**Hand-over after the visit to the indoor filming operator**

They fly camera drones through halls, shops and sets, close to people, and repair the fleet themselves. They want a two-inch cinewhoop: a small camera quadcopter with guards for its propellers, flown by goggles. Volume is 1,200 a year.

**What they already own, and we must fit**
- Propellers: two-inch (50.8 mm), four blades, 1.5 mm bore, two M2 screws 5 mm apart.
- Packs: four cells, 14.8 V, 720 mAh, 75 g, up to 33 mm wide, XT30 plug, 15 mm strap. Draw up to 500 W.
- Video: a camera 20 mm wide and 25.5 mm long with M2 side threads; a transmitter 33.5 mm square and 13 mm high, M2 holes on a 25.5 mm square; two antennas 55 mm long. Some crews keep an older unit with one 3.3 mm mast, which must mount at the tail.

**Targets**
- Under 250 g at take-off, pack included.
- Body at most 145 mm wide without antennas. With antennas on, it goes into a case pocket of 180 x 160 x 90 mm.
- Full thrust at least three times the weight.
- Camera aim adjustable from level to 35° up, with a steady picture.
- Blades must not touch a flat wall, floor or ceiling. A front rim survives a 50 N knock.
- The pack stays put at 4 g, with its strap pulled to 40 N. The battery plug takes a 30 N pull, the USB-C settings port a 20 N push.
- Dry halls up to 35 °C.
- A broken guard is replaced with one hex key and no soldering.

**Money:** about €450 ex works with the video unit. They break guards weekly, so spares must be cheap.

**Our side:** a small precision and electronics shop with machining, sheet and laminate cutting, printing, small moulding and board assembly, and the usual outside suppliers for castings, pressings, heat treatment and plating.

The designer's answer:

## What 250 g and a 50 N knock ask for

I budget 153 g for the craft, 11 g of it for side walls. With the 75 g pack it weighs 228 g, or 2.24 N. Hover takes 0.56 N from each rotor; three times the weight takes 1.7 N.

The other loads are local: 50 N on a front rim, 40 N of strap on a rail, 30 N on the battery plug and 20 N on the USB socket. The pack at 4 g pulls only 3 N.

## Fitting the boxes between four propellers

The transmitter is 13 mm high and cannot lie above or below the blades without making the craft tall. It must share their level.

| Choice | Taken | Rejected, and why |
|---|---|---|
| Guard | Two flat plates on nine posts, with a side wall threaded on the posts of each side | Four duct walls, 54 mm mean diameter, 22 high, 1 thick: 14.9 cm³, about 15 g in nylon, as much as 4 g of posts and 11 g of side walls. But as they would also carry the plates, a crack scraps a duct; the side walls leave that to the posts |
| Rotors | Hung under the upper plate, pushing air down | Standing on the lower plate: landings would then wear the plate that carries the motors, and a spare would mean moving all four |
| Transmitter | In the middle, turned 45°: 5.4 mm from the blades | Square to the craft: 0.4 mm. In a straight body between left and right rotors, with 3 mm each side: 147.7 mm wide, over the limit |
| Plate material | 2 mm glass-epoxy (FR4) | Carbon: about 6 g lighter and over twice as stiff, but dearer in a part that breaks weekly |

The rotors stand at x ±34.8 and y ±32.3 mm. The posts' 22 mm adds up from 1.5 mm under the transmitter, its 13 mm, 3.4 mm to the control board, the board's 1.6 mm, and 2.5 mm to the upper plate.

## Plates that are chassis and guard

The upper plate carries nearly everything. The lower one closes the underside and keeps the tail pieces and side walls on their posts; no lead is attached to it, so it comes off freely.

Rims are 2.3 mm wide. Treated as a free ring, a severe case, the 50 N knock gives 0.318 × 50 × 27.65 = 440 N mm. Over a section modulus of 1.76 mm³ that is 250 MPa, against 415 MPa for FR4. For energy taken up, strength squared over stiffness counts: 415²/22,000 = 7.8 for FR4, and 600²/50,000 = 7.2 for woven carbon. The cheaper sheet loses nothing there.

Spokes are 2.8 mm wide. If one carried a rotor's whole 2.2 N at 26.5 mm, it would see 31 MPa.

TPU bumpers cover the upper plate's four corners.

With plates and posts alone the sides would be open by 22 mm, and a finger could reach the blades. That can't be on a craft flown close to people, so a nylon wall 1.2 mm thick closes each side, from the camera round both rotors to the tail. Toward the transmitter the rotors stay open, where the motor leads and the card and USB slots need the way. The gaps left beside camera and tail are at most 8 mm wide.

Each wall sits on three posts, 1.4 mm from the blades. Lips over the outer edges of the plates hold it against a push from outside; how hard a push it stands before it meets the blades is to be tested. A 4 mm hole lets the key through to the camera's tilt screw. Front and rear are alike, so one shape serves both sides.

## Four rotors, direct drive

| Axis | Needs | Has |
|---|---|---|
| Each rotor, hover | 15 × 0.56/2.2 = 3.8 mN m at about 28,000 rpm | 8 mN m rated, at 5 A |
| Each rotor, full thrust | 15 mN m at 55,000 rpm (estimate) | 15 mN m peak: 9.4 A × 1.6 mN m/A |
| Camera tilt, at 4 g | 0.016 kg × 39 m/s² × 3.5 mm = 2.2 N mm | Friction at two M2 screws, on both faces of each cheek: 4 × 0.2 × 4 N × 1.5 mm = 4.8 N mm with 4 N of clamping each; whether the nylon keeps that clamping as it creeps is to be tested |

At 6,000 rpm per volt the free speed is 88,800 rpm, so no reducer is needed. Shaft power at full thrust is 0.015 × 5,760 = 86 W a rotor, 346 W in all. The rest of the 444 W that the plug allows at 14.8 V covers losses and electronics.

A 13 mm wound stator sits on the base's tube. Two 1.5 x 4 x 2 bearings carry the shaft, whose collar passes the thrust to the lower bearing's inner ring. Once the motor is unscrewed from the plate, an E-clip on top releases the whole rotor, so a worn bearing can be changed. Whether our own motor beats a bought one on price is not costed.

## A soft-mounted camera between two propellers

The camera sits in a nylon cradle on three silicone dampers. Soft mounts alone would let a knock throw the cradle into the propellers. A trunk round the nose post and a keel above the lower guard stop it after 0.6 mm sideways or downward; the dampers alone resist yaw, until the camera meets the sides of the upper plate's notch, 2 mm away. Whether that keeps its case off the blades, under 3 mm away when level, must be tried with a sideways knock; if it doesn't, the cradle needs a yaw stop. Two wedges behind the case stop the tilt at 0° and 40°.

## Pack, plug and leads

Two rails stand 34.2 mm apart, with openings for the strap. At 40 N a rail's bridge sees 40 × 18.6/4 = 186 N mm, about 53 MPa at most. The plug's ears are caught under the upper plate: 30 N over 2.9 mm² is 10 MPa.

Each edge of the control board faces a motor, so the three motor leads run straight in under a spoke. The battery leads run under the rear spine. The USB wires share a slot with the black lead, which keeps them out of the blades. Camera, antennas and transmitter plug in.

The antennas lean out 25° each, so the blind spots over their ends point apart. At 40° they would span 181 mm and miss the case.

## Pieces and how they are made

| Pieces | Material | Process, and what it asks |
|---|---|---|
| Upper plate, lower guard | FR4 | Routed on the laminate line; inside corners at least 0.8 mm in radius, 0.55 in the small windows |
| Posts, stack posts | 7075-T6 | Turned, tapped at both ends |
| Motor bases, bells | 7075-T6 | Turned, then milled |
| Shafts | Stainless 420 | Turned, hardened, ground |
| Flux rings | 11SMnPb30 | Turned from tube, broached, nickel-plated; a relief ends the broached ribs |
| Strap rails | 6061-T6 | Milled in two set-ups |
| Bumpers, antenna sockets | TPU | Moulded; two hands of bumper |
| Cradle, receiver saddle, three tail pieces, side walls | PA12 | Printed from powder; six shapes with openings on several sides would each need a mould with slides |
| Battery pad | CR rubber | Laser-cut, self-adhesive |
| Control and USB boards | FR4 | Etched and reflowed |

Bought: stators, magnets, bearings, shims, clips, balancing putty, dampers, grommets, inserts, connectors, capacitor, receiver with its antenna, screws, and the same video parts and propellers as the operator's.

## Building and mending

The craft is built on its back. Motors go under the plate first, then the control board on its stack posts, rails, camera, bumpers, posts and tail. The side walls slide on after the tail bracket, whose screws they would hide from the key, and before the tail foot, whose antenna lies across their way. Soldering is done while the board's underside is open. The transmitter follows, its leads are plugged in, and the lower guard closes it. Propellers go on last.

## Check against the hand-over note

| Target | Verdict |
|---|---|
| Under 250 g | To be weighed: 228 g on the budget, side walls included. An estimate runs 6 g higher, which makes it 234 g |
| 145 mm body | Met: 128.3 mm over the bumpers |
| Case 180 x 160 x 90 | Met: 159 x 142 x 82, at the worst camera angle |
| Thrust three times weight | To be tested; 4 × 2.2/2.24 = 3.9 on the estimate, 3.8 at 234 g |
| 500 W, XT30 | Missed at 14.8 V: the firmware holds the plug to 30 A, which gives 444 W there and 504 W only on a full pack. 500 W at 14.8 V takes 33.8 A, so before release I need the operator's answer: is 444 W enough, or would they refit every pack with a larger plug? |
| Their propellers, packs, video units and mast | Met by size for propellers, packs and video units. The tail bracket's 3.3 mm bore has no play on the mast: to be tested |
| Aim 0 to 35° | Met: 0 to 40° |
| Steady picture | To be tested |
| Blades off flat surfaces | Met: 3.5 mm inside the rims, 7 mm above the floor, 12.7 mm under the upper plate |
| 50 N knock | To be tested with the propellers turning: the side wall's lips stand outside the lower rim and take a knock there first, and the wall is only 1.4 mm from the blades. The rim sees 250 of 415 MPa, but as a free ring it gives 0.149 × 50 × 27.65³/(22,000 × 2.03) = 3.5 mm. Unless a closer sum on the whole guard brings that under the wall's gap, the rim must be wider or the wall stand farther out |
| Pack at 4 g, strap, plug | Stresses are low; to be tested |
| USB push | To be tested; 20 N on two 1.2 x 1 mm shoulders is 8 MPa |
| 35 °C halls | To be tested with the side walls on; without them the board is estimated 37 K above the air at rated torque |
| One key, no soldering | Met: all screws take 1.5 mm. The lower guard is nine screws; a side wall then slides off its posts, once the receiver's antenna is unclipped; the upper plate needs no soldering either, but is a long bench job |
| €450, cheap spares | Not costed: craft and spares must be priced at 1,200 a year before release. FR4 plates and printed nylon are chosen for it |

The side walls leave room under the limit: even on the higher estimate the craft comes to 228 + 6 = 234 g. But they may hold air back from the control board, so its cooling must be tested with the walls on.

Trade-offs I accept, except the ringing and the finger openings, which are still to be settled:
- On glass-epoxy spokes the motors ring at an estimated 740 to 930 Hz. Full thrust is 917 Hz, inside that range, and fast flight reaches 1,167 Hz (70,000 rpm), so the spokes must be made wider or thicker until they ring above that; this needs testing first.
- The control board relies on the rotors' air and would overheat under load without it.
- The transmitter's card and USB slots are reached only with the front right propeller off, and only from below, which must be tried.
- The key reaches the tail bracket's screws only with the lower guard and side walls off, so a mast is aimed at the bench.
- The air openings above and below the rotors, and the windows between front and rear rings, still let a finger in: disarm before touching. That doesn't protect the people it flies close to. Either the openings get a grille, with thrust and weight worked out again, or the operator must tell us what distance they can keep.
- A new motor must be soldered in.
- There is no fuse or switch: the radio disarms, and pulling the plug isolates.

design.py (build123d, millimetres) builds the pieces and their assembly, and ends with product, the parts list, where each made piece names the folder of its shop programs. Its other words: bodies: what moves as one, the first standing still; joins: how the copies of a body hold; joints: a tree, each at 0 in the pose drawn; holds_by: the pair that keeps a setting, or hand, or load; flexible: thin and springy; stops: copies that meet at the end of a range; cables: drawn only; order: each copy with the way it comes from, and how far; show: about six seconds of the product at work; carries: the load of its use; yearly: how many are made in a year; spec: the ratings, loads, sizes and flows of such a product; drives: what moves each axis; tools: tool points with their payload; balances: it walks, flies, swims or balances; tolerances: datums, sizes and fits that matter, by piece. Part 1 of 2:

FILE: design.py
import functools
import math

from build123d import *


# ---- Fasteners: M2 throughout
M2, M2_PITCH, M2_CLEAR, M2_CORE = 2.0, 0.4, 2.2, 1.6
HEAD_H, KEY_AF = 1.0, 1.5
SCREWS = {6: 4.0, 7: 3.6, 8: 4.0, 14: 4.0}  # length and button head; the propellers take the small heads
SUNK_L, SUNK_D, SUNK_CROWN = 5, 3.8, 0.3  # the motors' crowned countersunk screws
INSERT_D, INSERT_L = 3.0, 3.0  # the standard hole of an M2 heat-set insert, into which its knurl melts

# ---- Cage
PLATE_T = 2.0
POST_D, POST_L, POST_THREAD, POST_DRILL = 3.5, 22.0, 6.0, 7.5
GUARD_Z = HEAD_H
POST_Z = GUARD_Z + PLATE_T
PLATE_Z = POST_Z + POST_L
DECK_Z = PLATE_Z + PLATE_T
MOTOR_X, MOTOR_Y = 34.8, 32.3
DUCT_R, RIM_R = 26.5, 28.8
SPOKE_W, HUB_BLEND = 2.8, 13.5
CORNER_X, CORNER_Y = 51.6, 55.5
SIDE_X, TAIL_X, TAIL_Y, SPINE_Y = 60.2, 10.5, 51.0, 33.4
CORNER_BOSS_R, SIDE_BOSS_R = 2.7, 3.0
WAIST_X, WAIST_ANGLE, BAR_X = 61.9, 6.0, 58.0
SPINE_X, WEB_X, WEB_W = 21.2, 39.5, 4.0
ROUTER_R, FINE_R = 0.8, 0.55  # inside corners left by the two cutters
TAB_AT, TAB_R, TAB_ANGLES, PEG_D = 25.7, 2.0, (26, 90), 1.6
NOTCH_X, NOTCH_Y, NOSE_Y, EAR_Y = 12.0, -37.4, -61.0, 57.4
SPARE_X, SPARE_Y, SPARE_D = 11.5, -31.6, 2.0
HEX_R = 5.8
STACK, SMALL_STACK, STACK_TURN = 25.5, 20.0, 45  # standard 25.5 and 20 mm square board patterns
MOTOR_PCD, MOTOR_SINK_D, MOTOR_EYE_D = 9.0, 4.0, 4.0  # standard 4 x M2 on a 9 mm circle

# ---- Bumper
BUMPER_T, BUMPER_IN, BUMPER_OUT, BUMPER_TIP, BUMPER_LOBE = 1.0, 26.7, 30.6, 29.6, 4.2
BUMPER_FROM, BUMPER_TO, BUMPER_RUN_OUT, BUMPER_PLAY, PEG_GRIP, PEG_TIP = 8, 109, 16, 0.05, 0.2, 0.6

# ---- Side wall; its angles run about a rotor, from the craft's side toward nose or tail
WALL_R, WALL_T, WALL_TO, WALL_HIGH_TO, WALL_LOW_Z, WALL_SLOT, WALL_KEY_D = 26.8, 1.2, 130, 120, 16.0, 3.0, 4.0  # its ends are low, to pass under the camera's dampers
WALL_FEET, WALL_HOOK, WALL_LIP = ((14, 40), (68, 100)), (110.5, 114.5), 1.0  # lips over the edge of the lower guard, and of the top plate beyond the bumper

# ---- Strap rail and battery pad
RAIL_X, RAIL_W, RAIL_L, RAIL_H = 17.1, 4.6, 28.4, 6.8
RAIL_GAP_L, RAIL_GAP_H, RAIL_GAP_R, RAIL_END_SLOPE, RAIL_SLOPE, RAIL_EDGE = 18.6, 4.2, 3.0, 41, 30, 0.8
RAIL_SCREW_X, RAIL_SCREW_Y, RAIL_THREAD, RAIL_DRILL = 19.3, 11.7, 4.6, 5.3
PAD_T, PAD_HOLE_D = 1.5, 4.2

# ---- Motor 1304; z = 0 is its mounting face, and it hangs below
BASE_D, BASE_T, BASE_ARM_W, BASE_BLEND = 13.0, 2.7, 3.8, 2.5
SEAT_D, TUBE_D, TUBE_BORE = 6.6, 5.4, 3.2
STATOR_D, STATOR_H, STATOR_TOP, TEETH = 13.0, 4.0, -5.0, 9
STATOR_END = STATOR_TOP - STATOR_H
YOKE_D, TOOTH_W, SHOE_T, SLOT_W, COIL_T = 7.4, 1.2, 0.5, 1.1, 0.9
BEARING_D, BEARING_W, RACE_IN, RACE_OUT = 4.0, 2.0, 2.3, 3.3  # 681XZZ
BEARING_SEAT = BEARING_D - 0.01
SHAFT_D, COLLAR_D, COLLAR_NOSE, BELL_BORE, BELL_PRESS = 1.5, 2.8, 2.2, 2.0, 0.02  # the shaft sits in the bell as H7/s6
SHAFT_TOP, SHAFT_END, BELL_SEAT_END, LEAD_IN = 1.8, -16.5, -12.4, 0.15
GROOVE_D, GROOVE_Z, GROOVE_W = 1.2, 0.1, 0.4
SHIM_T, CLIP_D, CLIP_T = 0.2, 3.0, 0.3  # the shim is picked in steps of 0.05 to take up the end play
AIR_GAP, MAGNET_T, MAGNET_ARC, POLES, BOND = 0.2, 0.75, 26, 12, 0.04  # the ring behind the magnets is a little thicker than they are, and carries their flux below its knee
RING_BORE = STATOR_D + 2 * (AIR_GAP + MAGNET_T)
RING_D, RING_LIP_D, RING_END, RING_STEP, RING_STEP_D = 16.6, 13.6, -9.6, 0.15, 15.4
RING_PRESS, RIB_W, RIB_H, RIB_RELIEF = 0.05, 0.4, 0.3, 1.0  # ribs space the magnets, and end at a relief for the broach
BELL_D, FLOOR_D, BELL_TOP, BELL_FLOOR, BELL_SHOULDER, BELL_CROWN, BELL_END = 17.6, 15.4, -4.5, -10.4, -10.6, -11.6, -12.5
VENT_W, VENT_AT, VENT_ARC, VENTS = 2.5, 6.0, 70, 3
PUTTY_ARC, PUTTY_T, PUTTY_H = 14, 0.8, 0.8  # a usual dab; its place and size differ from rotor to rotor

# ---- Propeller of 50.8 diameter and 55.9 pitch, four blades, on the standard T-mount: 1.5 bore, two M2 at 5
BLADES, PROP_SCREWS, PROP_BORE, PROP_HOLE_D = 4, 5.0, 1.55, 2.1
HUB_D, HUB_H, BLADE_Z, DRAFT = 9.4, 5.0, -15.3, 1
BLADE_NOSE, BLADE_TAIL, CAMBER = 0.2, 0.12, 0.04
BLADE = [  # radius, leading edge, trailing edge, blade angle, thickness
    (3.0, 1.9, -1.9, 32, 1.8), (6.0, 3.0, -2.8, 32, 1.3), (9.0, 3.8, -3.5, 32, 1.0), (12.0, 4.1, -3.8, 31, 0.85), (15.0, 4.1, -3.8, 29, 0.75),
    (18.0, 3.8, -3.5, 26, 0.65), (21.0, 3.2, -3.1, 23, 0.55), (23.5, 2.4, -2.8, 21, 0.45), (25.2, 1.0, -2.5, 19, 0.35)]

# ---- Camera, cradle and dampers
TILT_Y, TILT_Z, TILT, TILT_MOST = -50.4, 16.0, 20, 40
CAMERA_W, CAMERA_L, CAMERA_AHEAD = 20.0, 25.5, 16.2  # the standard 20 mm camera bay
HOOD_D, HOOD_L, NECK_D, LENS_D, CASE_FROM, CASE_TO = 23.3, 3.2, 17.0, 14.0, -5.4, 5.1
COVER_W = 16.0
CHEEK_T, CHEEK_Z, WEDGE_Z, LEDGE_Z, LEDGE_T, LEDGE_X = 2.0, 13.5, 12.6, 21.0, 2.0, 18.8  # cheeks and wedges keep 3 from the blades
SWAY, SINK, TRUNK_R, KEEL_W, KEEL_T, KEEL_END = 0.6, 0.6, 3.8, 5.0, 1.4, -51.2  # the cradle's free travel, and its stops
DAMPER_X, DAMPER_Y, DAMPER_REAR_Y = 15.6, -53.8, -27.2
DAMPER_NECK, DAMPER_BALL, DAMPER_BARB, DAMPER_TIP, DAMPER_TAIL, DAMPER_BORE = 2.2, 5.4, 3.9, 2.6, 2.3, 1.1

# ---- Video transmitter and antennas
VTX_W, VTX_H, VTX_R, VTX_LIFT = 33.5, 13.0, 4.5, 1.5
VTX_Z = POST_Z + VTX_LIFT
VTX_PLUG_Z, VTX_SEAT_D, VTX_SEAT = 14.2, 5.2, 2.0
VTX_PORT_Z, CAMERA_JACK_ALONG, CAMERA_WAYS = 8.8, -9.0, 4
COAX_X, COAX_Y, COAX_BAY, COAX_JACK_D, COAX_JACK_H, COAX_CAP_D, COAX_CAP_H, COAX_TAIL = 15.5, 4.2, 2.2, 1.5, 1.0, 2.2, 1.6, 3.0  # MHF sockets in its underside
LEAN, STEM_D, STEM_X, STEM_Z, ANTENNA_L = 25, 3.3, 50.7, 29.2, 55.0
CAP_D, CAP_L, CAP_SEAM, FLUTE_W, FLUTE_DEPTH, FLUTE_TURN = 14.2, 15.0, 3.7, 1.7, 0.25, 0
SOCKET_IN, SOCKET_OUT, SOCKET_W, LUG_R, LUG_T = -12.6, -3.2, 8.6, 3.3, 1.3
SLEEVE_D, SLEEVE_L, SLEEVE_GRIP = 5.6, 6.6, 0.3
COAX_SLOT = 2.6  # passes the coax's plug

# ---- Control board, in its own axes; each edge faces a motor
BOARD_W, BOARD_T, BOARD_Z, BOARD_TIP, BOARD_HOLE = 36.0, 1.6, 20.9, 21.5, 3.8
PHASE_PADS, PHASE_AT, PHASE_HOLE = (-8.3, -4.45, -0.6), 16.5, 1.1  # along and across each edge
BATTERY_PADS, BATTERY_HOLE, LOBE_FROM, LOBE_TO = [(7.6, 15.6), (4.6, 19.3)], 2.2, 2.3, 21.6  # plus, and minus on a lobe beyond the shunt
RX_PADS, RX_PADS_AT = (3.6, 5.1, 6.6, 8.1), 11.4
JACK_ALONG, JACK_AT, JACK_DEPTH, JACK_H, PLUG_OUT, PLUG_GRIP = 6.25, 17.4, 4.2, 2.9, 1.8, 0.02  # JST SH, 1.0 pitch
GROMMET_D, GROMMET_FOOT, BARREL_D, STACK_THREAD = 4.8, 1.4, 3.0, 4.6
STACK_Z = VTX_Z + VTX_H - VTX_SEAT
STACK_L, STACK_HEAD = PLATE_Z - STACK_Z, BOARD_Z - GROMMET_FOOT - STACK_Z

# ---- Tail
SEAM_Z, TAIL_FRONT, TAIL_REAR, TAIL_HALF, TAIL_WALL, PRINT_PLAY = 9.0, 45.6, 56.5, 13.7, 1.2, 0.4
TAIL_TOP = PLATE_Z - 0.25  # the plates seat on the posts, not on the tail
BLOCK_X, BLOCK_Y, BLOCK_Z, BAY_X, BAY_Z, TAIL_EDGE = 10.2, 62.2, 14.0, 7.3, 11.8, 0.6
XT_W, XT_T, XT_PITCH, XT_Y, XT_Z, XT_H = 10.2, 5.2, 5.0, 58.1, 19.0, 9.0  # standard XT30
XT_EAR_W, XT_EAR_L, XT_EAR_T, XT_CUP = 13.4, 1.2, 1.4, 3.0
PIVOT_Y, PIVOT_Z, ARM_T, ARM_H = 59.3, 22.6, 2.4, 4.4
ELCO_D, ELCO_L, ELCO_Y, ELCO_Z = 6.3, 11.0, 50.8, 14.6
USB_W, USB_H, USB_L, USB_Y, USB_FUNNEL = 8.9, 3.2, 7.3, 56.6, 0.25  # standard USB-C receptacle
USB_BOARD_W, USB_BOARD_L, USB_BOARD_T, USB_BOARD_Y = 13.0, 8.8, 1.0, 55.5
USB_PADS, USB_PADS_AT = (0.6, 1.8, 3.0, 4.2), -7.6  # ground, D+, D- and 5 V
USB_BOARD_Z = SEAM_Z - USB_H / 2 - USB_BOARD_T
CLIP_X, CLIP_W, DIPOLE_Y, DIPOLE_Z, DIPOLE_D, DIPOLE_L = 7.8, 2.2, 60.0, 3.8, 1.0, 54.0
COAX_Z, CLIP_CATCH, FINGER_T = 4.6, 0.4, 0.9
RX_W, RX_L, RX_T, RX_Y, RX_Z = 10.0, 17.0, 2.4, 32.5, 15.7
SADDLE_W, SADDLE_L, SADDLE_Z, LEAD_X, LEAD_Z = 14.6, 7.0, 14.5, 5.0, 21.6

QUADRANTS = [(1, -1), (-1, -1), (-1, 1), (1, 1)]  # front left, front right, rear right, rear left
MOTORS = [(sx * MOTOR_X, sy * MOTOR_Y) for sx, sy in QUADRANTS]
CORNER_POSTS = [(sx * CORNER_X, sy * CORNER_Y) for sx, sy in QUADRANTS]
SIDE_POSTS = [(SIDE_X, 0), (-SIDE_X, 0)]
TAIL_POSTS = [(TAIL_X, TAIL_Y), (-TAIL_X, TAIL_Y)]
INNER_POSTS = [(0, -SPINE_Y), *TAIL_POSTS]
POSTS = CORNER_POSTS + SIDE_POSTS + INNER_POSTS
DAMPERS = [(DAMPER_X, DAMPER_Y), (-DAMPER_X, DAMPER_Y), (0, DAMPER_REAR_Y)]
COAX_JACKS = [(COAX_X, COAX_Y), (-COAX_X, COAX_Y)]
RAIL_SCREWS = [(sx * RAIL_SCREW_X, sy * RAIL_SCREW_Y) for sx, sy in QUADRANTS]
UP = (Align.CENTER, Align.CENTER, Align.MIN)
DOWN = (Align.CENTER, Align.CENTER, Align.MAX)


def polar(r, angle, about=(0, 0)):
    return about[0] + r * math.cos(math.radians(angle)), about[1] + r * math.sin(math.radians(angle))


def ring(r, angle, sy):
    """A point at radius r from the left rotor, front (sy -1) or rear (sy 1)."""
    return polar(r, angle, (MOTOR_X, sy * MOTOR_Y))


def square(side):
    """The holes of a board pattern, turned to point along the craft."""
    return [polar(side / math.sqrt(2), STACK_TURN + 45 + 90 * k) for k in range(4)]


MOTOR_SCREWS = [polar(MOTOR_PCD / 2, 90 * k, m) for m in MOTORS for k in range(4)]
TABS = [(sx * x, sy * y) for sx, sy in QUADRANTS for x, y in (ring(TAB_AT, a, 1) for a in TAB_ANGLES)]
TOP_PLATE_HOLES = [(M2_CLEAR, POSTS + square(STACK) + RAIL_SCREWS + MOTOR_SCREWS + [(0, SPINE_Y)]), (MOTOR_EYE_D, MOTORS), (DAMPER_NECK, DAMPERS), (PEG_D, TABS), (SPARE_D, [(SPARE_X, SPARE_Y), (-SPARE_X, SPARE_Y)])]
GUARD_HOLES = POSTS + square(STACK) + square(SMALL_STACK)  # the two squares take other transmitters, and the larger lets a key through to this one's screws


def outline(points, mirrored=False):
    """A face through (x, y) points; (x, y, r) is reached by an arc, clockwise if r > 0. mirrored: the points are one half, from and to x = 0."""
    with BuildSketch(mode=Mode.PRIVATE) as face:
        with BuildLine():
            for a, b in zip(points, points[1:] + ([] if mirrored else points[:1])):
                RadiusArc(a[:2], b[:2], b[2]) if len(b) > 2 else Line(a[:2], b)
            if mirrored:
                mirror(about=Plane.YZ)
        make_face()
    return face.sketch_local


def corners(sketch):
    """The vertices at which a sketch's edges meet at an angle."""
    ends = [(e.position_at(t), e.tangent_at(t)) for e in sketch.edges() for t in (0, 1)]
    ways = lambda v: [way for at, way in ends if (at - Vector(v)).length < 1e-4]
    return [v for v in sketch.vertices() if len(w := ways(v)) == 2 and abs(w[0].dot(w[1])) < 0.985]


def near(vertices, points, within):
    return [v for v in vertices if any(math.dist((v.X, v.Y), p) < within for p in points)]


def turned(profile):
    """Revolves (r, z) points about the z axis."""
    with BuildPart(mode=Mode.PRIVATE) as body:
        with BuildSketch(Plane.XZ):
            add(outline(profile))
        revolve(axis=Axis.Z)
    return body.part


# ================================================================ Cage
def flank():
    """The outer edge of both plates, from the front ring's nose round the waist to the start of the rear ring."""
    x, y = ring(RIM_R, -WAIST_ANGLE, 1)
    waist_r = (y ** 2 + (x - WAIST_X) ** 2) / (2 * (x - WAIST_X))
    return [(x, -y, -RIM_R), (x, y, waist_r)]


def side_windows():
    """The openings between the front and rear rings, on each side of the web."""
    with BuildSketch(mode=Mode.PRIVATE) as windows:
        add(outline([(SPINE_X, -12), (BAR_X - 3, -12.3), (BAR_X, -11), (BAR_X, 11), (BAR_X - 3, 12.3), (SPINE_X, 12)]))
        with Locations(*MOTORS):
            Circle(RIM_R, mode=Mode.SUBTRACT)
        inner, outer = WEB_X - WEB_W / 2 - 1, WEB_X + WEB_W / 2 - 1
        add(outline([(outer, -6), (outer, 6, -15), (inner, 6), (inner, -6, 15)]), mode=Mode.SUBTRACT)
        mirror(about=Plane.YZ)
    return windows.sketch_local


def rotor_window():
    """One of the four openings between a motor's spokes, pointing along +x from the motor."""
    apex = SPOKE_W / math.sqrt(2)
    with BuildSketch(mode=Mode.PRIVATE) as window:
        Polygon((apex, 0), (apex + RIM_R, -RIM_R), (apex + RIM_R, RIM_R), align=None)
        fillet(window.vertices().sort_by(Axis.X)[0], HUB_BLEND)
        Circle(DUCT_R, mode=Mode.INTERSECT)
    return window.sketch_local


@functools.cache
def top_plate_outline():
    with BuildSketch(mode=Mode.PRIVATE) as plan:
        add(outline([(0, NOTCH_Y), (NOTCH_X - 3, NOTCH_Y), (NOTCH_X, NOTCH_Y - 3), (NOTCH_X, NOSE_Y), (16.7, NOSE_Y), (18.6, -58.8), ring(RIM_R, 243.5, -1), *flank(),
                     (*ring(RIM_R, 133, 1), -RIM_R), (13.2, 55.4), (BLOCK_X, EAR_Y), (XT_W / 2 + 0.4, EAR_Y), (XT_W / 2 + 0.4, XT_Y - XT_T / 2 - 0.4), (0, XT_Y - XT_T / 2 - 0.4)], True))
        with Locations(*MOTORS), PolarLocations(0, 4):
            add(rotor_window(), mode=Mode.SUBTRACT)
        add(side_windows(), mode=Mode.SUBTRACT)
        # the nose widens into the front rotors' inboard openings
        add(outline([(0, -36), (14, -35.5), (14, -14), (0, -14)], True))
        for side in (1, -1):
            add(outline([(side * x, y) for x, y in [(NOTCH_X, -35.5), (14, -35.5), (18.3, -42), (18.3, -47), (14, -51.3), (NOTCH_X, -51.3), (NOTCH_X, NOTCH_Y - 3), (NOTCH_X - 3, NOTCH_Y), (7, NOTCH_Y), (7, -35.5)]]))
        with Locations(*CORNER_POSTS):
            Circle(CORNER_BOSS_R)
        with Locations(*SIDE_POSTS):
            Circle(SIDE_BOSS_R)
        with Locations(*TABS):
            Circle(TAB_R)
        # a seat under the whole of each foot of the strap rails, from ring to spoke
        outer, end = RAIL_X + RAIL_W, RAIL_L / 2 - RAIL_EDGE
        for sx, sy in QUADRANTS:
            add(outline([(sx * x, sy * y) for x, y in [(outer - 5.6, 8), (outer, 8), (outer, end), (outer - 2.8, end + 2.8), (outer - 5.6, end)]]))
        # windows in the spine: ahead of the board, and two over the receiver
        add(outline([(0, -24.7), (7, -24.7), (12.8, -16.2), (7.4, -16.2), (4.3, -20.6), (0, -20.6)], True), mode=Mode.SUBTRACT)
        add(outline([(0, 23), (6.6, 23), (5.7, 33.2), (1.5, 30.7), (0, 30.7)], True), mode=Mode.SUBTRACT)
        add(outline([(0, 36), (2, 36), (6, 36.8), (7.6, 44.6), (6, 47), (0, 47)], True), mode=Mode.SUBTRACT)
        fillet(corners(plan.sketch_local), ROUTER_R)
        add(cube_windows(), mode=Mode.SUBTRACT)
    return plan.sketch_local


def cube_windows():
    """The hexagon over the control board and the three chevrons round it."""
    with BuildSketch(mode=Mode.PRIVATE) as windows:
        RegularPolygon(HEX_R, 6, rotation=90)
        with PolarLocations(0, 3):
            add(outline([(0, -15.1), (11.2, -8.6), (6.6, -5.0), (0, -8.8)], True))
        fillet(windows.vertices(), FINE_R)
    return windows.sketch_local


def make_top_plate():
    with BuildPart() as plate:
        with BuildSketch():
            add(top_plate_outline())
            for d, places in TOP_PLATE_HOLES:
                with Locations(*places):
                    Circle(d / 2, mode=Mode.SUBTRACT)
        extrude(amount=PLATE_T)
        with Locations(*[(x, y, PLATE_T) for x, y in MOTOR_SCREWS]):
            CounterSinkHole(M2_CLEAR / 2, MOTOR_SINK_D / 2, PLATE_T, 90)
    return plate.part


@functools.cache
def lower_guard_outline():
    with BuildSketch(mode=Mode.PRIVATE) as plan:
        add(outline([(0, -51.2), (10, -51.2), (12, -55.8), ring(RIM_R, 236, -1), *flank(), (*ring(RIM_R, 128, 1), -RIM_R), (9, 55.8), (7.5, 54.3), (0, 54.3)], True))
        with Locations(*MOTORS):
            Circle(DUCT_R, mode=Mode.SUBTRACT)
        add(side_windows(), mode=Mode.SUBTRACT)
        # openings between the left and right rings: under the camera, behind the nose post, under the receiver
        add(outline([(0, -49.2), (6, -49.2), ring(RIM_R, 205, -1), (*ring(RIM_R, 187, -1), RIM_R), (0, ring(RIM_R, 187, -1)[1])], True), mode=Mode.SUBTRACT)
        add(outline([(0, ring(RIM_R, 177.5, -1)[1]), ring(RIM_R, 177.5, -1), (*ring(RIM_R, 157.5, -1), RIM_R), (0, ring(RIM_R, 157.5, -1)[1])], True), mode=Mode.SUBTRACT)
        add(outline([(0, ring(RIM_R, 202.5, 1)[1]), ring(RIM_R, 202.5, 1), (*ring(RIM_R, 151.5, 1), RIM_R), (4.6, ring(RIM_R, 151.5, 1)[1]), (0, 41.2)], True), mode=Mode.SUBTRACT)
        RegularPolygon(10.5, 4, mode=Mode.SUBTRACT)  # air to the transmitter
        with Locations(*CORNER_POSTS):
            Circle(CORNER_BOSS_R)
        with Locations(*SIDE_POSTS):
            Circle(SIDE_BOSS_R)
        fillet(near(corners(plan.sketch_local), CORNER_POSTS, 4), 2.5)
        fillet(corners(plan.sketch_local), ROUTER_R)
    return plan.sketch_local


def make_lower_guard():
    with BuildPart() as guard:
        with BuildSketch():
            add(lower_guard_outline())
            with Locations(*GUARD_HOLES):
                Circle(M2_CLEAR / 2, mode=Mode.SUBTRACT)
        extrude(amount=PLATE_T)
    return guard.part


def make_post():
    with BuildPart() as post:
        Cylinder(POST_D / 2, POST_L, align=UP)
        chamfer(post.edges().filter_by(GeomType.CIRCLE), LEAD_IN)
        for end in (Plane.XY.offset(POST_L), Plane.XY.rotated((180, 0, 0))):
            with Locations(end):
                Hole(M2 / 2, POST_THREAD)
                Hole(M2_CORE / 2, POST_DRILL)
    return post.part


def wall_strip(inside, outside, first, last):
    """A strip along the rims of both left rotors."""
    with BuildSketch(mode=Mode.PRIVATE) as strips:
        for sy in (1, -1):
            add(outline([ring(outside, sy * first, sy), (*ring(outside, sy * last, sy), -sy * outside), ring(inside, sy * last, sy), (*ring(inside, sy * first, sy), sy * inside)]))
    return strips.sketch_local


def make_side_wall():
    """In the craft's axes, on the left; front and rear are alike, so that the same wall, turned about, closes the right."""
    outer, middle, lip, bore = WALL_R + WALL_T, WALL_R + WALL_T / 2, RIM_R + PRINT_PLAY / 2, (POST_D + PRINT_PLAY) / 2
    x_in, x_out = SIDE_X - WALL_T / 2, SIDE_X + WALL_T / 2
    y_in, y_out = (MOTOR_Y - math.sqrt(r ** 2 - (x - MOTOR_X) ** 2) for r, x in ((WALL_R, x_in), (outer, x_out)))
    posts, rotors = [CORNER_POSTS[0], SIDE_POSTS[0], CORNER_POSTS[3]], [MOTORS[0], MOTORS[3]]
    post_angle = math.degrees(math.atan2(CORNER_Y - MOTOR_Y, CORNER_X - MOTOR_X))
    with BuildPart() as wall:
        with BuildSketch(Plane.XY.offset(POST_Z)):
            with Locations(*posts):
                Circle(bore + WALL_LIP)
            with Locations(*rotors):
                Circle(middle, mode=Mode.SUBTRACT)
            add(outline([ring(outer, -WALL_TO, -1), (x_out, -y_out, -outer), (x_out, y_out), (*ring(outer, WALL_TO, 1), -outer),
                         ring(WALL_R, WALL_TO, 1), (x_in, y_in, WALL_R), (x_in, -y_in), (*ring(WALL_R, -WALL_TO, -1), WALL_R)]))
            with Locations(*posts):
                Circle(bore, mode=Mode.SUBTRACT)
            for sy in (1, -1):  # the corner posts show through a slot narrower than they are
                with Locations(ring(WALL_R + 0.4, sy * post_angle, sy)):
                    Rectangle(2.4, WALL_SLOT, rotation=sy * post_angle, mode=Mode.SUBTRACT)
        extrude(amount=TAIL_TOP - POST_Z)
        with BuildSketch(Plane.XY.offset(WALL_LOW_Z)):
            add(wall_strip(WALL_R - 1, outer + 1, WALL_HIGH_TO, WALL_TO + 2))
        extrude(amount=PLATE_Z - WALL_LOW_Z, mode=Mode.SUBTRACT)
        with BuildSketch(Plane.XY.offset(GUARD_Z + PRINT_PLAY)):
            for first, last in WALL_FEET:
                add(wall_strip(middle, lip + WALL_LIP, first, last))
        extrude(amount=PLATE_T - PRINT_PLAY + WALL_LIP)
        with BuildSketch(Plane.XY.offset(TAIL_TOP - WALL_LIP)):
            add(wall_strip(middle, lip + WALL_LIP, *WALL_HOOK))
        extrude(amount=DECK_Z - 0.5 - TAIL_TOP + WALL_LIP)
        for z in (0, TAIL_TOP):  # room for the rims of both plates
            with BuildSketch(Plane.XY.offset(z)), Locations(*rotors):
                Circle(lip)
            extrude(amount=POST_Z, mode=Mode.SUBTRACT)
        with Locations((SIDE_X, 0, PLATE_Z - LUG_T - PRINT_PLAY / 2)):  # room for the antenna socket's lower lug
            Box(4 * LUG_R, SOCKET_W + 1, POST_Z, align=UP, mode=Mode.SUBTRACT)
        with Locations(*[(MOTOR_X + WALL_R, sy * TILT_Y, TILT_Z) for sy in (1, -1)]):  # the key's way to the camera's tilt screw
            Cylinder(WALL_KEY_D / 2, WALL_R, rotation=(0, 90, 0), mode=Mode.SUBTRACT)
    return wall.part


def make_bumper_a():
    """Rear left and front right, about the rotor's axis; z = 0 lies on the plate."""
    post, tabs = (CORNER_X - MOTOR_X, CORNER_Y - MOTOR_Y), [polar(TAB_AT, a) for a in TAB_ANGLES]
    first, last = BUMPER_FROM + BUMPER_RUN_OUT, BUMPER_TO - BUMPER_RUN_OUT
    with BuildPart() as bumper:
        with BuildSketch() as cap:
            add(outline([polar(RIM_R - 0.4, BUMPER_FROM), polar(BUMPER_TIP, BUMPER_FROM), (*polar(BUMPER_OUT, first), -19), (*polar(BUMPER_OUT, last), -BUMPER_OUT), (*polar(BUMPER_TIP, BUMPER_TO), -19),
                         polar(RIM_R - 0.4, BUMPER_TO), polar(BUMPER_IN, BUMPER_TO - 11), (*polar(BUMPER_IN, BUMPER_FROM + 11), BUMPER_IN)]))
            with Locations(post):
                Circle(BUMPER_LOBE)
            Circle(BUMPER_IN, mode=Mode.SUBTRACT)
            fillet(near(corners(cap.sketch_local), [post], 5), 5)
            with Locations(*tabs):
                Circle(TAB_R)
            fillet(near(corners(cap.sketch_local), tabs, 2.5), ROUTER_R)
        extrude(amount=BUMPER_T)
        with BuildSketch() as skirt:
            add(cap.sketch_local)
            Circle(RIM_R + BUMPER_PLAY, mode=Mode.SUBTRACT)
            with Locations(post):
                Circle(CORNER_BOSS_R + BUMPER_PLAY, mode=Mode.SUBTRACT)
            fillet(near(corners(skirt.sketch_local), [post], 3), ROUTER_R)
            with Locations(*tabs):
                Circle((PEG_D + PEG_GRIP) / 2)
        extrude(amount=-PLATE_T)
        with Locations(*[(*tab, -PLATE_T) for tab in tabs]):
            Cone(PEG_D / 4, (PEG_D + PEG_GRIP) / 2, PEG_TIP, align=DOWN)
        with Locations(Location((*post, BUMPER_T))):
            Hole(M2_CLEAR / 2)
    return bumper.part


def make_bumper_b():
    with BuildPart() as bumper:
        add(mirror(make_bumper_a(), about=Plane.YZ, mode=Mode.PRIVATE))
    return bumper.part


def make_strap_rail():
    """x = 0 is the face toward the battery, z = 0 stands on the plate."""
    foot, gap = RAIL_L / 2, RAIL_GAP_L / 2
    bevel, shoulder = ((RAIL_H - RAIL_GAP_H) * math.tan(math.radians(slope)) for slope in (RAIL_SLOPE, RAIL_END_SLOPE))
    with BuildPart() as rail:
        with BuildSketch(Plane.YZ) as side:
            add(outline([(0, RAIL_GAP_H), (gap, RAIL_GAP_H), (gap, 0), (foot, 0), (foot, RAIL_GAP_H), (foot - shoulder, RAIL_H), (0, RAIL_H)], True))
            fillet(near(side.vertices(), [(gap, RAIL_GAP_H), (-gap, RAIL_GAP_H)], 0.1), RAIL_GAP_R)
        extrude(amount=RAIL_W)
        with BuildSketch(Plane.XZ):
            Polygon((RAIL_W, RAIL_GAP_H), (RAIL_W, RAIL_H), (RAIL_W - bevel, RAIL_H), align=None)
        extrude(amount=foot, both=True, mode=Mode.SUBTRACT)
        with BuildSketch() as plan:
            Rectangle(RAIL_W, RAIL_L, align=(Align.MIN, Align.CENTER))
            chamfer(plan.vertices().group_by(Axis.X)[-1], RAIL_EDGE)
        extrude(amount=RAIL_H, mode=Mode.INTERSECT)
        with Locations(Plane.XY.rotated((180, 0, 0))), Locations((RAIL_SCREW_X - RAIL_X, RAIL_SCREW_Y), (RAIL_SCREW_X - RAIL_X, -RAIL_SCREW_Y)):
            Hole(M2 / 2, RAIL_THREAD)
            Hole(M2_CORE / 2, RAIL_DRILL)
    return rail.part


def make_battery_pad():
    edge = DUCT_R + 0.1
    with BuildPart() as pad:
        with BuildSketch() as plan:
            add(outline([(0, 19.3), (6.5, 19.3), ring(edge, 200, 1), (*ring(edge, 139, 1), edge), (14.7, 52.2), (13.2, 54.4), (10.5, 55.1), (0, 55.1)], True))
            add(outline([(0, 23), (6.8, 23), (5.8, 32.8), (2.2, 35.7), (6, 36.8), (8.3, 45), (6.4, 48.4), (0, 48.4)], True), mode=Mode.SUBTRACT)
            fillet(corners(plan.sketch_local), 0.6)
            with Locations(*TAIL_POSTS):
                Circle(PAD_HOLE_D / 2, mode=Mode.SUBTRACT)
            with Locations((0, STACK / math.sqrt(2))):
                Circle(PAD_HOLE_D / 2 + 0.4, mode=Mode.SUBTRACT)
        extrude(amount=PAD_T)
    return pad.part


# ================================================================ Motor and propeller
@functools.cache
def base_cross():
    with BuildSketch(mode=Mode.PRIVATE) as cross:
        Rectangle(2 * BASE_D, BASE_ARM_W)
        Rectangle(BASE_ARM_W, 2 * BASE_D)
        fillet(near(cross.vertices(), [(0, 0)], BASE_ARM_W), BASE_BLEND)
    return cross.sketch_local


def make_motor_base():
    seat, lead = BEARING_SEAT / 2, LEAD_IN
    with BuildPart() as base:
        add(turned([(seat + lead, 0), (BASE_D / 2, 0), (BASE_D / 2, -BASE_T), (SEAT_D / 2, -BASE_T), (SEAT_D / 2, STATOR_TOP), (TUBE_D / 2, STATOR_TOP), (TUBE_D / 2, STATOR_END + lead),
                    (TUBE_D / 2 - lead, STATOR_END), (seat + lead, STATOR_END), (seat, STATOR_END + lead), (seat, STATOR_END + BEARING_W), (TUBE_BORE / 2, STATOR_END + BEARING_W),
                    (TUBE_BORE / 2, -BEARING_W), (seat, -BEARING_W), (seat, -lead)]))
        with BuildSketch():
            add(base_cross())
        extrude(amount=STATOR_END, mode=Mode.INTERSECT)
        with PolarLocations(MOTOR_PCD / 2, 4):
            Hole(M2 / 2, BASE_T)
    return base.part


def make_stator():
    with BuildPart() as core:
        with BuildSketch(Plane.XY.offset(STATOR_END)):
            Circle(STATOR_D / 2)
            Circle(STATOR_D / 2 - SHOE_T, mode=Mode.SUBTRACT)
            with PolarLocations(STATOR_D / 2, TEETH, start_angle=180 / TEETH):
                Rectangle(4 * SHOE_T, SLOT_W, mode=Mode.SUBTRACT)
            Circle(YOKE_D / 2)
            with PolarLocations(0, TEETH):
                Rectangle((STATOR_D - SHOE_T) / 2, TOOTH_W, align=(Align.MIN, Align.CENTER))
            Circle((TUBE_D + BOND) / 2, mode=Mode.SUBTRACT)
        extrude(amount=STATOR_H)
    return core.part


def make_winding():
    """Nine coils of three rows of turns, and the links from coil to coil."""
    start, row = YOKE_D / 2 + 0.15, 0.64
    with BuildPart() as coil:
        for k, (wide, over) in enumerate([(2.3, COIL_T - 0.2), (2.7, COIL_T), (2.5, COIL_T - 0.15)]):
            with BuildSketch(Plane.YZ.offset(start + k * row)), Locations((0, STATOR_TOP - STATOR_H / 2)):
                RectangleRounded(wide, STATOR_H + 2 * over, 0.7)
                Rectangle(TOOTH_W, STATOR_H, mode=Mode.SUBTRACT)
            extrude(amount=row)
    with BuildPart() as winding:
        with PolarLocations(0, TEETH):
            add(coil.part)
        with BuildSketch(Plane.XY.offset(STATOR_END - 0.5)):
            Circle(start + 0.55)
            Circle(start + 0.2, mode=Mode.SUBTRACT)
        extrude(amount=0.3)
    return winding.part


def make_bearing_ring(bore, outside):
    with BuildPart() as race:
        Cylinder(outside / 2, BEARING_W, align=UP)
        Hole(bore / 2)
    return race.part


def make_bearing_outer():
    """The outer ring with its shields."""
    with BuildPart() as race:
        add(make_bearing_ring(RACE_OUT, BEARING_D))
        with Locations((0, 0, BEARING_W / 2)):
            Cylinder(RACE_OUT / 2, BEARING_W - 0.2)
        Hole(RACE_IN / 2 + 0.05)
    return race.part


def make_bearing_inner():
    return make_bearing_ring(SHAFT_D, RACE_IN)


def make_shaft():
    """Its collar stands between the bell's floor and the lower bearing's inner ring: it sets the rotor's height and carries the thrust."""
    r, seat, nose, collar = SHAFT_D / 2, (BELL_BORE + BELL_PRESS) / 2, COLLAR_NOSE / 2, COLLAR_D / 2
    with BuildPart() as shaft:
        add(turned([(0, SHAFT_TOP), (r - LEAD_IN, SHAFT_TOP), (r, SHAFT_TOP - LEAD_IN), (r, GROOVE_Z + GROOVE_W), (GROOVE_D / 2, GROOVE_Z + GROOVE_W), (GROOVE_D / 2, GROOVE_Z), (r, GROOVE_Z),
                    (r, STATOR_END), (nose, STATOR_END), (collar, STATOR_END + nose - collar), (collar, BELL_FLOOR), (seat, BELL_FLOOR), (seat, BELL_SEAT_END + LEAD_IN), (seat - LEAD_IN, BELL_SEAT_END),
                    (r, BELL_SEAT_END), (r, SHAFT_END + LEAD_IN), (r - LEAD_IN, SHAFT_END), (0, SHAFT_END)]))
    return shaft.part


def make_shim():
    with BuildPart() as shim:
        Cylinder(RACE_IN / 2, SHIM_T, align=UP)
        Hole(SHAFT_D / 2 + 0.02)
    return shim.part


def make_clip():
    with BuildPart() as clip:
        with BuildSketch():
            Circle(CLIP_D / 2)
            Circle(GROOVE_D / 2, mode=Mode.SUBTRACT)
            Polygon((0, -0.5), (0.5, -0.5), (CLIP_D, -1.5), (CLIP_D, 1.5), (0.5, 0.5), (0, 0.5), align=None, mode=Mode.SUBTRACT)
        extrude(amount=CLIP_T)
    return clip.part


@functools.cache
def magnet_seats():
    """The flux ring's bore, with a rib between each two magnets."""
    with BuildSketch(mode=Mode.PRIVATE) as seats:
        Circle(RING_BORE / 2)
        with PolarLocations(RING_BORE / 2, POLES, start_angle=180 / POLES):
            Rectangle(4 * RIB_H, RIB_W, mode=Mode.SUBTRACT)
        Circle(RING_BORE / 2 - RIB_H)
    return seats.sketch_local


def make_flux_ring():
    r, bore, lip, step, relief = (RING_D + RING_PRESS) / 2, RING_BORE / 2, RING_LIP_D / 2, BELL_TOP - RING_STEP, STATOR_TOP - RIB_RELIEF
    with BuildPart() as flux_ring:
        add(turned([(lip, step), (RING_STEP_D / 2, step), (RING_STEP_D / 2, BELL_TOP), (r, BELL_TOP), (r, RING_END + LEAD_IN), (r - LEAD_IN, RING_END), (bore - RIB_H, RING_END), (bore - RIB_H, relief),
                    (bore, relief), (bore, STATOR_TOP), (lip, STATOR_TOP)]))
        with BuildSketch(Plane.XY.offset(RING_END)):
            add(magnet_seats())
        extrude(amount=relief - RING_END, mode=Mode.SUBTRACT)
    return flux_ring.part


def make_magnet():
    inside, outside = STATOR_D / 2 + AIR_GAP, (RING_BORE - BOND) / 2
    with BuildPart() as magnet:
        with BuildSketch(Plane.XY.offset(STATOR_END)):
            add(outline([polar(outside, -MAGNET_ARC / 2), (*polar(outside, MAGNET_ARC / 2), -outside), polar(inside, MAGNET_ARC / 2), (*polar(inside, -MAGNET_ARC / 2), inside)]))
        extrude(amount=STATOR_H)
    return magnet.part


def make_bell():
    with BuildPart() as bell:
        add(turned([(RING_D / 2, BELL_TOP), (BELL_D / 2 - LEAD_IN, BELL_TOP), (BELL_D / 2, BELL_TOP - LEAD_IN), (BELL_D / 2, BELL_SHOULDER), (FLOOR_D / 2, BELL_CROWN), (HUB_D / 2, BELL_END),
                    (BELL_BORE / 2, BELL_END), (BELL_BORE / 2, BELL_FLOOR - LEAD_IN), (BELL_BORE / 2 + LEAD_IN, BELL_FLOOR), (FLOOR_D / 2, BELL_FLOOR), (FLOOR_D / 2, RING_END), (RING_D / 2, RING_END)]))
        with BuildSketch(), PolarLocations(0, VENTS):
            SlotArc(Edge.make_circle(VENT_AT, start_angle=0, end_angle=VENT_ARC), VENT_W)
        extrude(amount=BELL_END, mode=Mode.SUBTRACT)
        with PolarLocations(PROP_SCREWS / 2, 2):
            Hole(M2 / 2)
    return bell.part


def make_putty():
    """In the corner of the bell's floor, on a web between two vents, where spinning presses it home."""
    inside, outside, middle = FLOOR_D / 2 - PUTTY_T, FLOOR_D / 2, (VENT_ARC + 360 / VENTS) / 2
    first, last = middle - PUTTY_ARC / 2, middle + PUTTY_ARC / 2
    with BuildPart() as putty:
        with BuildSketch(Plane.XY.offset(BELL_FLOOR)):
            add(outline([polar(outside, first), (*polar(outside, last), -outside), polar(inside, last), (*polar(inside, first), inside)]))
        extrude(amount=PUTTY_H)
    return putty.part


def blade_chord(row, t):
    """Height of the chord line at t from the blade's axis."""
    return BLADE_Z + t * math.tan(math.radians(row[3]))


def make_propeller_ccw():
    with BuildPart() as blade:
        for row in BLADE:
            r, lead, trail, _, thick = row
            chord = lead - trail
            stations = [(lead, 0, BLADE_NOSE), (lead - 0.12 * chord, 0.5, 0.75 * thick), (lead - 0.4 * chord, 1, thick), (lead - 0.7 * chord, 0.75, 0.7 * thick), (trail, 0, BLADE_TAIL)]  # place, share of the camber, thickness
            back, face = ([(t, blade_chord(row, t) + share * CAMBER * chord + side * high / 2) for t, share, high in stations] for side in (1, -1))
            with BuildSketch(Plane.YZ.offset(r)):
                with BuildLine():
                    Spline(back)
                    Line(back[-1], face[-1])
                    Spline(face[::-1])
                    Line(face[0], back[0])
                make_face()
        loft()
    with BuildPart() as propeller:
        with BuildSketch(Plane.XY.offset(BELL_END - HUB_H)):
            Circle(HUB_D / 2)
        extrude(amount=HUB_H, taper=DRAFT)
        with PolarLocations(0, BLADES):
            add(blade.part)
        with BuildSketch(Plane.XY.offset(BELL_END)):
            Circle(PROP_BORE / 2)
            with PolarLocations(PROP_SCREWS / 2, 4):  # two take the screws, two core out the hub
                Circle(PROP_HOLE_D / 2)
        extrude(amount=-HUB_H, taper=-0.6, mode=Mode.SUBTRACT)
    return propeller.part


def make_propeller_cw():
    with BuildPart() as propeller:
        add(mirror(make_propeller_ccw(), about=Plane.XZ, mode=Mode.PRIVATE))
    return propeller.part


# ================================================================ Camera
def make_camera():
    """About its tilt axis, looking along -y."""
    across = lambda y: Plane.XZ.offset(-y)
    front = -CAMERA_AHEAD
    with BuildPart() as camera:
        with BuildSketch(across(front)):
            Circle(HOOD_D / 2)
        extrude(amount=-HOOD_L)
        for y, d in ((front + HOOD_L, HOOD_D), (front + HOOD_L + 2.5, NECK_D)):
            with BuildSketch(across(y)):
                Circle(d / 2)
        loft()
        with BuildSketch(across(CASE_FROM)):
            Circle(NECK_D / 2)
            with Locations((0, 7.2)):
                Circle(3.6)  # the ridge over the lens barrel
        extrude(amount=CASE_FROM - front - HOOD_L)
        Box(CAMERA_W - 0.2, 3 * CAMERA_L, 2 * HOOD_D, mode=Mode.INTERSECT)
        chamfer(camera.faces().sort_by(Axis.Y)[0].edges(), 0.3)
        with BuildSketch(across(CASE_FROM)):
            RectangleRounded(NECK_D, NECK_D, 1.5)  # the square foot of the lens barrel
        extrude(amount=3.8)
        with BuildSketch(across(front)):
            Circle(HOOD_D / 2 - 1.1)
            Rectangle(CAMERA_W - 2.2, HOOD_D, mode=Mode.INTERSECT)
        extrude(amount=-0.4, mode=Mode.SUBTRACT)
        with BuildSketch(across(front)):
            Circle(LENS_D / 2 + 0.4)
        extrude(amount=-1.2, mode=Mode.SUBTRACT)
        with BuildSketch(across(front)), Locations(*[(sx * 5.5, sy * 9.6) for sx, sy in QUADRANTS]):
            Rectangle(0.6, 2.4)  # notches in the hood's lip
        extrude(amount=-0.4, mode=Mode.SUBTRACT)
        for y, side in ((CASE_FROM - 1.5, 15), (CASE_FROM, CAMERA_W), (CASE_TO - 2, CAMERA_W)):
            with BuildSketch(across(y)):
                RectangleRounded(side, side, 1)
        loft(ruled=True)
        with BuildSketch(across(CASE_FROM + 2)):  # the case's four front corners are scalloped
            with GridLocations(CAMERA_W, CAMERA_W, 2, 2):
                Circle(2.2)
        extrude(amount=4, mode=Mode.SUBTRACT)
        for rows in (((CASE_TO - 2, CAMERA_W, CAMERA_W), (CASE_TO, CAMERA_W, 16)), ((CASE_TO, COVER_W, 15), (CAMERA_L + front, COVER_W - 1, 12))):
            for y, wide, high in rows:
                with BuildSketch(across(y)):
                    RectangleRounded(wide, high, 1)
            loft(ruled=True)
        for side in (1, -1):
            with Locations(Plane((side * CAMERA_W / 2, 0, 0), (0, 1, 0), (side, 0, 0))):
                Hole(M2 / 2, 4.8)
                with Locations(*[(y, z) for y in (0, 2.7) for z in (8, -8)]):
                    Hole(M2_CORE / 2, 2)
    return camera.part


def make_lens():
    with BuildPart() as lens:
        with BuildSketch():
            add(outline([(0, -CAMERA_AHEAD + 1.2), (LENS_D / 2, -CAMERA_AHEAD + 1.2), (LENS_D / 2, -CAMERA_AHEAD + 0.4), (2.7, -CAMERA_AHEAD - 0.2, 45), (2.5, -CAMERA_AHEAD + 0.1), (1.8, -CAMERA_AHEAD + 0.1),
                         (1.6, -CAMERA_AHEAD + 0.4), (0, -CAMERA_AHEAD, 3.5)]))
        revolve(axis=Axis.Y)
    return lens.part

def make_camera_cradle():
    """In the craft's axes: two cheeks with a ledge each, and the yoke behind the camera."""
    inner, outer, under, back = CAMERA_W / 2, CAMERA_W / 2 + CHEEK_T, LEDGE_Z - LEDGE_T, TILT_Y + CASE_TO
    with BuildPart() as cradle:
        with BuildSketch(Plane.YZ.offset(inner)):
            add(outline([(-63.5, 21.3), (-62, 17.2), (-57.5, 13), (-49, 13), (-48, CHEEK_Z), (back + 3, CHEEK_Z), (-39, 18), (-39, 22.6), (-42, 24), (-60.8, 24)]))
        extrude(amount=CHEEK_T)
        # a wedge behind the camera's case: the case lies on its lower face when level, on its upper face at full tilt
        apex = (back, TILT_Z - CASE_TO * math.tan(math.radians(TILT_MOST / 2)))
        with BuildSketch(Plane.YZ.offset(inner)):
            add(outline([apex, (back, WEDGE_Z), (back + 0.8, WEDGE_Z), (back + 3, CHEEK_Z), (-39, 18), (-39, 19), polar(6.5, 90 - TILT_MOST, apex)]))
        extrude(amount=COVER_W / 2 + 0.4 - inner)
        ledge = [(outer, -61.5), (LEDGE_X, -57), (LEDGE_X, -51.5), (outer, -47.5)]
        with BuildSketch(Plane.XY.offset(under)):
            add(outline(ledge))
        extrude(amount=LEDGE_T)
        with BuildSketch(Plane.XY.offset(under)):
            add(outline(ledge[:2] + [(LEDGE_X, -56.2), (outer, -56.2)]))
        with BuildSketch(Plane.XY.offset(under - 4)):
            add(outline([(outer, -58.5), (outer + 0.3, -58.3), (outer + 0.3, -56.2), (outer, -56.2)]))
        loft()
        with BuildSketch(Plane.XY.offset(under - 1)):
            add(outline([(0, -37.6), (inner - 1.6, -37.6), (inner, -39.2), (outer, -39.2), (outer - 3.4, -35.2), (0, -35.2)]))
        extrude(amount=4.6)
        mirror(about=Plane.YZ)
        with BuildSketch(Plane.XY.offset(under)):
            add(outline([(0, -35.5), (8, -35.5), (2.6, DAMPER_REAR_Y + 1.6), (0, DAMPER_REAR_Y + 3.05, -3.05)], True))
        extrude(amount=LEDGE_T)
        # a trunk round the nose post and a keel under the camera land on the lower guard before the dampers' barbs are loaded
        floor, front = POST_Z + SINK, -SPINE_Y - TRUNK_R
        with Locations((0, -SPINE_Y, floor)):
            Cylinder(TRUNK_R, LEDGE_Z - floor, align=UP)
        with BuildSketch(Plane.YZ):
            add(outline([(KEEL_END, floor), (-SPINE_Y, floor), (-SPINE_Y, 12), (front - 1, 12), (front - 3.6, 8.4), (front - 7.4, floor + KEEL_T + 0.6), (TILT_Y + 3.4, floor + KEEL_T), (KEEL_END, floor + KEEL_T)]))
        extrude(amount=KEEL_W / 2, both=True)
        with Locations((0, -SPINE_Y, PLATE_Z)):
            Hole(POST_D / 2 + SWAY, POST_L)
        with Locations(*[(x, y, LEDGE_Z) for x, y in DAMPERS]):
            Hole(DAMPER_NECK / 2, LEDGE_T)
        with Locations(Plane.YZ.offset(outer)), Locations((TILT_Y, TILT_Z)):
            Hole(M2_CLEAR / 2 + 0.05, 2 * outer)
    return cradle.part


def make_damper():
    """z = 0 lies on the cradle's ledge."""
    neck, gap, bore = DAMPER_NECK / 2, PLATE_Z - LEDGE_Z, DAMPER_BORE / 2
    with BuildPart() as damper:
        add(turned([(bore, -LEDGE_T - 1.5), (DAMPER_TIP / 2, -LEDGE_T - 1.5), (DAMPER_BARB / 2, -LEDGE_T - 0.3), (DAMPER_BARB / 2, -LEDGE_T), (neck, -LEDGE_T), (neck, 0), (DAMPER_BARB / 2, 0),
                    (DAMPER_BALL / 2, gap / 2, -3.2), (DAMPER_BARB / 2, gap, -3.2), (neck, gap), (neck, gap + PLATE_T), (DAMPER_BARB / 2, gap + PLATE_T), (DAMPER_BARB / 2, gap + PLATE_T + 0.3),
                    (DAMPER_TIP / 2, gap + PLATE_T + DAMPER_TAIL), (bore, gap + PLATE_T + DAMPER_TAIL)]))
    return damper.part


# ================================================================ Video link
def make_transmitter():
    """Its faces look at the motors: -y front left, -x front right."""
    face = lambda turn: Plane(Rot(0, 0, turn) * Pos(0, -VTX_W / 2, 0) * Rot(90, 0, 0))
    with BuildPart() as case:
        with BuildSketch():
            RectangleRounded(VTX_W, VTX_W, VTX_R)
        extrude(amount=VTX_H)
        chamfer(case.edges().group_by(Axis.Z)[-1], 1.2)
        with Locations((0, 0, VTX_H)):
            with GridLocations(2.2, 0, 8, 1):
                Box(1.1, 19, 1, align=DOWN, mode=Mode.SUBTRACT)  # cooling ribs
            with GridLocations(STACK, STACK, 2, 2):
                CounterBoreHole(M2_CLEAR / 2, VTX_SEAT_D / 2, VTX_SEAT)
        with BuildSketch(face(0)):
            with GridLocations(2.2, 0, 9, 1):
                SlotOverall(12, 1.1, rotation=90)  # upright vents
            with Locations((0, VTX_PLUG_Z - VTX_Z - 2.2)):
                Rectangle(10.4, VTX_H, align=(Align.CENTER, Align.MIN))  # the recess round the six-way socket
        extrude(amount=-0.8, mode=Mode.SUBTRACT)
        for turn, slant in ((90, 50), (180, 130)):
            with BuildSketch(face(turn)), Locations((0, 6.5)), GridLocations(2.6, 0, 7, 1):
                SlotOverall(9, 1, rotation=slant)  # slanted vents in the rear faces
            extrude(amount=-0.8, mode=Mode.SUBTRACT)
        for along, ways in ((0, 6), (CAMERA_JACK_ALONG, CAMERA_WAYS)):
            with BuildSketch(face(0)), Locations((along, VTX_PLUG_Z - VTX_Z)):
                Rectangle(*plug_size(ways))
            extrude(amount=1 - JACK_DEPTH, mode=Mode.SUBTRACT)
        # USB-C and card slots lie lower than the bell: with that propeller off, as for any work at the bench, a straight plug let in from below should pass under the motor, inside the side wall; this must be tried
        with BuildSketch(face(-90)), Locations((0, VTX_PORT_Z - VTX_Z)):
            with Locations((6.5, 0)):
                RectangleRounded(USB_W - 0.6, USB_H - 0.6, 1.1)
                Rectangle(6.7, 0.7, mode=Mode.SUBTRACT)
            with Locations((-5, 0)):
                Rectangle(11.4, 1.2)
        extrude(amount=-6.2, mode=Mode.SUBTRACT)
        for side, (x, y) in zip((0, 180), COAX_JACKS):
            with Locations(Rot(0, 0, -STACK_TURN) * Pos(x, y, COAX_BAY) * Rot(0, 0, side)):
                with Locations((-1.8, 0)):
                    Box(10, 3.2, COAX_BAY, align=(Align.MIN, Align.CENTER, Align.MAX), mode=Mode.SUBTRACT)
                Cylinder(COAX_JACK_D / 2, COAX_JACK_H, align=DOWN)
    return case.part


def make_coax_plug():
    """z = 0 lies on the foot of its socket, and the coax leaves along +x."""
    with BuildPart() as plug:
        Cylinder(COAX_CAP_D / 2, COAX_CAP_H, align=DOWN)
        with Locations((0, 0, -COAX_CAP_H)):
            Box(COAX_TAIL, 1.2, 1.2, align=(Align.MIN, Align.CENTER, Align.MIN))
        Hole((COAX_JACK_D - PLUG_GRIP) / 2, COAX_JACK_H + 0.1)
    return plug.part


def make_antenna():
    cap, r = ANTENNA_L - CAP_L, CAP_D / 2
    with BuildPart() as antenna:
        add(turned([(0, 0), (STEM_D / 2, 0), (STEM_D / 2, cap - 2.5), (3, cap - 2.5), (3, cap), (r - 0.9, cap), (r - 0.3, cap + 0.6, -0.7), (r, cap + CAP_SEAM - 0.1), (r - 0.15, cap + CAP_SEAM),
                    (r, cap + CAP_SEAM + 0.1), (r - 0.6, ANTENNA_L - 0.8), (r - 1.4, ANTENNA_L, -0.85), (0, ANTENNA_L)]))
        # four flutes with round ends run up the cap and over its edge
        for k in range(4):
            with BuildSketch(Plane(Rot(0, 0, FLUTE_TURN + 90 * k) * Pos(r - FLUTE_DEPTH, 0, cap + CAP_SEAM) * Rot(0, 90 - 3.3, 0))), Locations((-1.7 - CAP_L / 2, 0)):
                SlotOverall(CAP_L, FLUTE_W)
            extrude(amount=2, mode=Mode.SUBTRACT)
        with BuildSketch(Plane.XY.offset(ANTENNA_L)), PolarLocations(r, 4, start_angle=FLUTE_TURN):
            SlotOverall(4.2, FLUTE_W)
        extrude(amount=-0.4, mode=Mode.SUBTRACT)
    return antenna.part


def stem_plane():
    """In the socket's axes: the foot of the antenna's stem, with z along it."""
    lean = math.radians(LEAN)
    return Plane((STEM_X - SIDE_X, 0, STEM_Z - DECK_Z), (math.cos(lean), 0, -math.sin(lean)), (math.sin(lean), 0, math.cos(lean)))


def make_antenna_socket():
    """About the side post, +x outward; z = 0 lies on the plate."""
    low = -PLATE_T - LUG_T
    with BuildPart() as socket:
        with BuildSketch(Plane.XZ):
            add(outline([(SOCKET_IN, -PLATE_T), (SOCKET_OUT - 3.5, -PLATE_T), (SOCKET_OUT - 2.2, low), (SOCKET_OUT, low), (SOCKET_OUT, LUG_T), (SOCKET_IN, LUG_T)]))
        extrude(amount=SOCKET_W / 2, both=True, taper=1)
        for z in (0, low):
            with BuildSketch(Plane.XY.offset(z)):
                add(outline([(SOCKET_OUT - 1, -LUG_R), (0, -LUG_R), (LUG_R, 0, -LUG_R), (0, LUG_R, -LUG_R), (SOCKET_OUT - 1, LUG_R)]))
            extrude(amount=LUG_T)
        with BuildSketch(Plane.XY.offset(LUG_T - 0.2)), Locations((SOCKET_IN + 4.4, 0)):
            Circle(SOCKET_W / 2 - 0.15)
        with BuildSketch(Plane(stem_plane().from_local_coords((0.25, 0, 2.2)), stem_plane().x_dir, stem_plane().z_dir + Vector(-0.15, 0, 0))):
            Circle(SLEEVE_D / 2 + 0.35)
        with BuildSketch(stem_plane().offset(SLEEVE_L)):
            Circle(SLEEVE_D / 2)
        loft()
        with Locations(stem_plane()):
            Cylinder((STEM_D - SLEEVE_GRIP) / 2, 2 * SLEEVE_L, align=UP, mode=Mode.SUBTRACT)
            Cylinder(COAX_SLOT / 2 - 0.1, 2.5, align=DOWN, mode=Mode.SUBTRACT)
        with Locations((SOCKET_IN - 1, 0, LUG_T - 0.3)):
            Box(4.6, COAX_SLOT, 2 * PLATE_T, align=(Align.MIN, Align.CENTER, Align.MAX), mode=Mode.SUBTRACT)
        Hole(M2_CLEAR / 2)
        Cylinder(POST_D / 2, -low, align=DOWN, mode=Mode.SUBTRACT)
    return socket.part


# ================================================================ Boards and plugs
def make_control_board():
    with BuildPart() as board:
        with BuildSketch():
            Rectangle(BOARD_W, BOARD_W)
            edge = BOARD_W / 2
            add(outline([(LOBE_FROM - 1, edge), (edge, edge), (edge, LOBE_TO), (LOBE_FROM + 1.2, LOBE_TO), (LOBE_FROM, LOBE_TO - 1.2), (LOBE_FROM, edge + 1)]))
            Rectangle(2 * BOARD_TIP, 2 * BOARD_TIP, rotation=45, mode=Mode.INTERSECT)
            with GridLocations(STACK, STACK, 2, 2):
                Circle(BOARD_HOLE / 2, mode=Mode.SUBTRACT)
            with Locations(*BATTERY_PADS):
                Circle(BATTERY_HOLE / 2, mode=Mode.SUBTRACT)
            with PolarLocations(0, 4), Locations(*[(x, PHASE_AT) for x in PHASE_PADS]):
                Circle(PHASE_HOLE / 2, mode=Mode.SUBTRACT)
        extrude(amount=BOARD_T)
    return board.part


def make_grommet():
    """z = 0 at the board's underside; drawn as squeezed, from 6 long, between plate and stack post."""
    bore, r, top = BARREL_D / 2, GROMMET_D / 2, PLATE_Z - BOARD_Z
    with BuildPart() as grommet:
        add(turned([(bore, -GROMMET_FOOT), (r - 0.3, -GROMMET_FOOT), (r, -0.6), (r, 0), (BOARD_HOLE / 2, 0), (BOARD_HOLE / 2, BOARD_T), (r, BOARD_T), (r, top), (bore, top)]))
    return grommet.part


def make_stack_post():
    """Its barrel passes through a grommet and is screwed hard against the top plate; its head carries the grommet and seats in the transmitter"""
    with BuildPart() as post:
        Cylinder(GROMMET_D / 2, STACK_HEAD, align=UP)
        Cylinder(BARREL_D / 2, STACK_L, align=UP)
        ends = post.edges().filter_by(GeomType.CIRCLE).group_by(Axis.Z)
        chamfer(ends[0] + ends[-1], LEAD_IN)
        for end in (Plane.XY.offset(STACK_L), Plane.XY.rotated((180, 0, 0))):
            with Locations(end):
                Hole(M2 / 2, STACK_THREAD)
        Hole(M2_CORE / 2)
    return post.part


def plug_size(ways):
    return ways + 1.0, 2.0
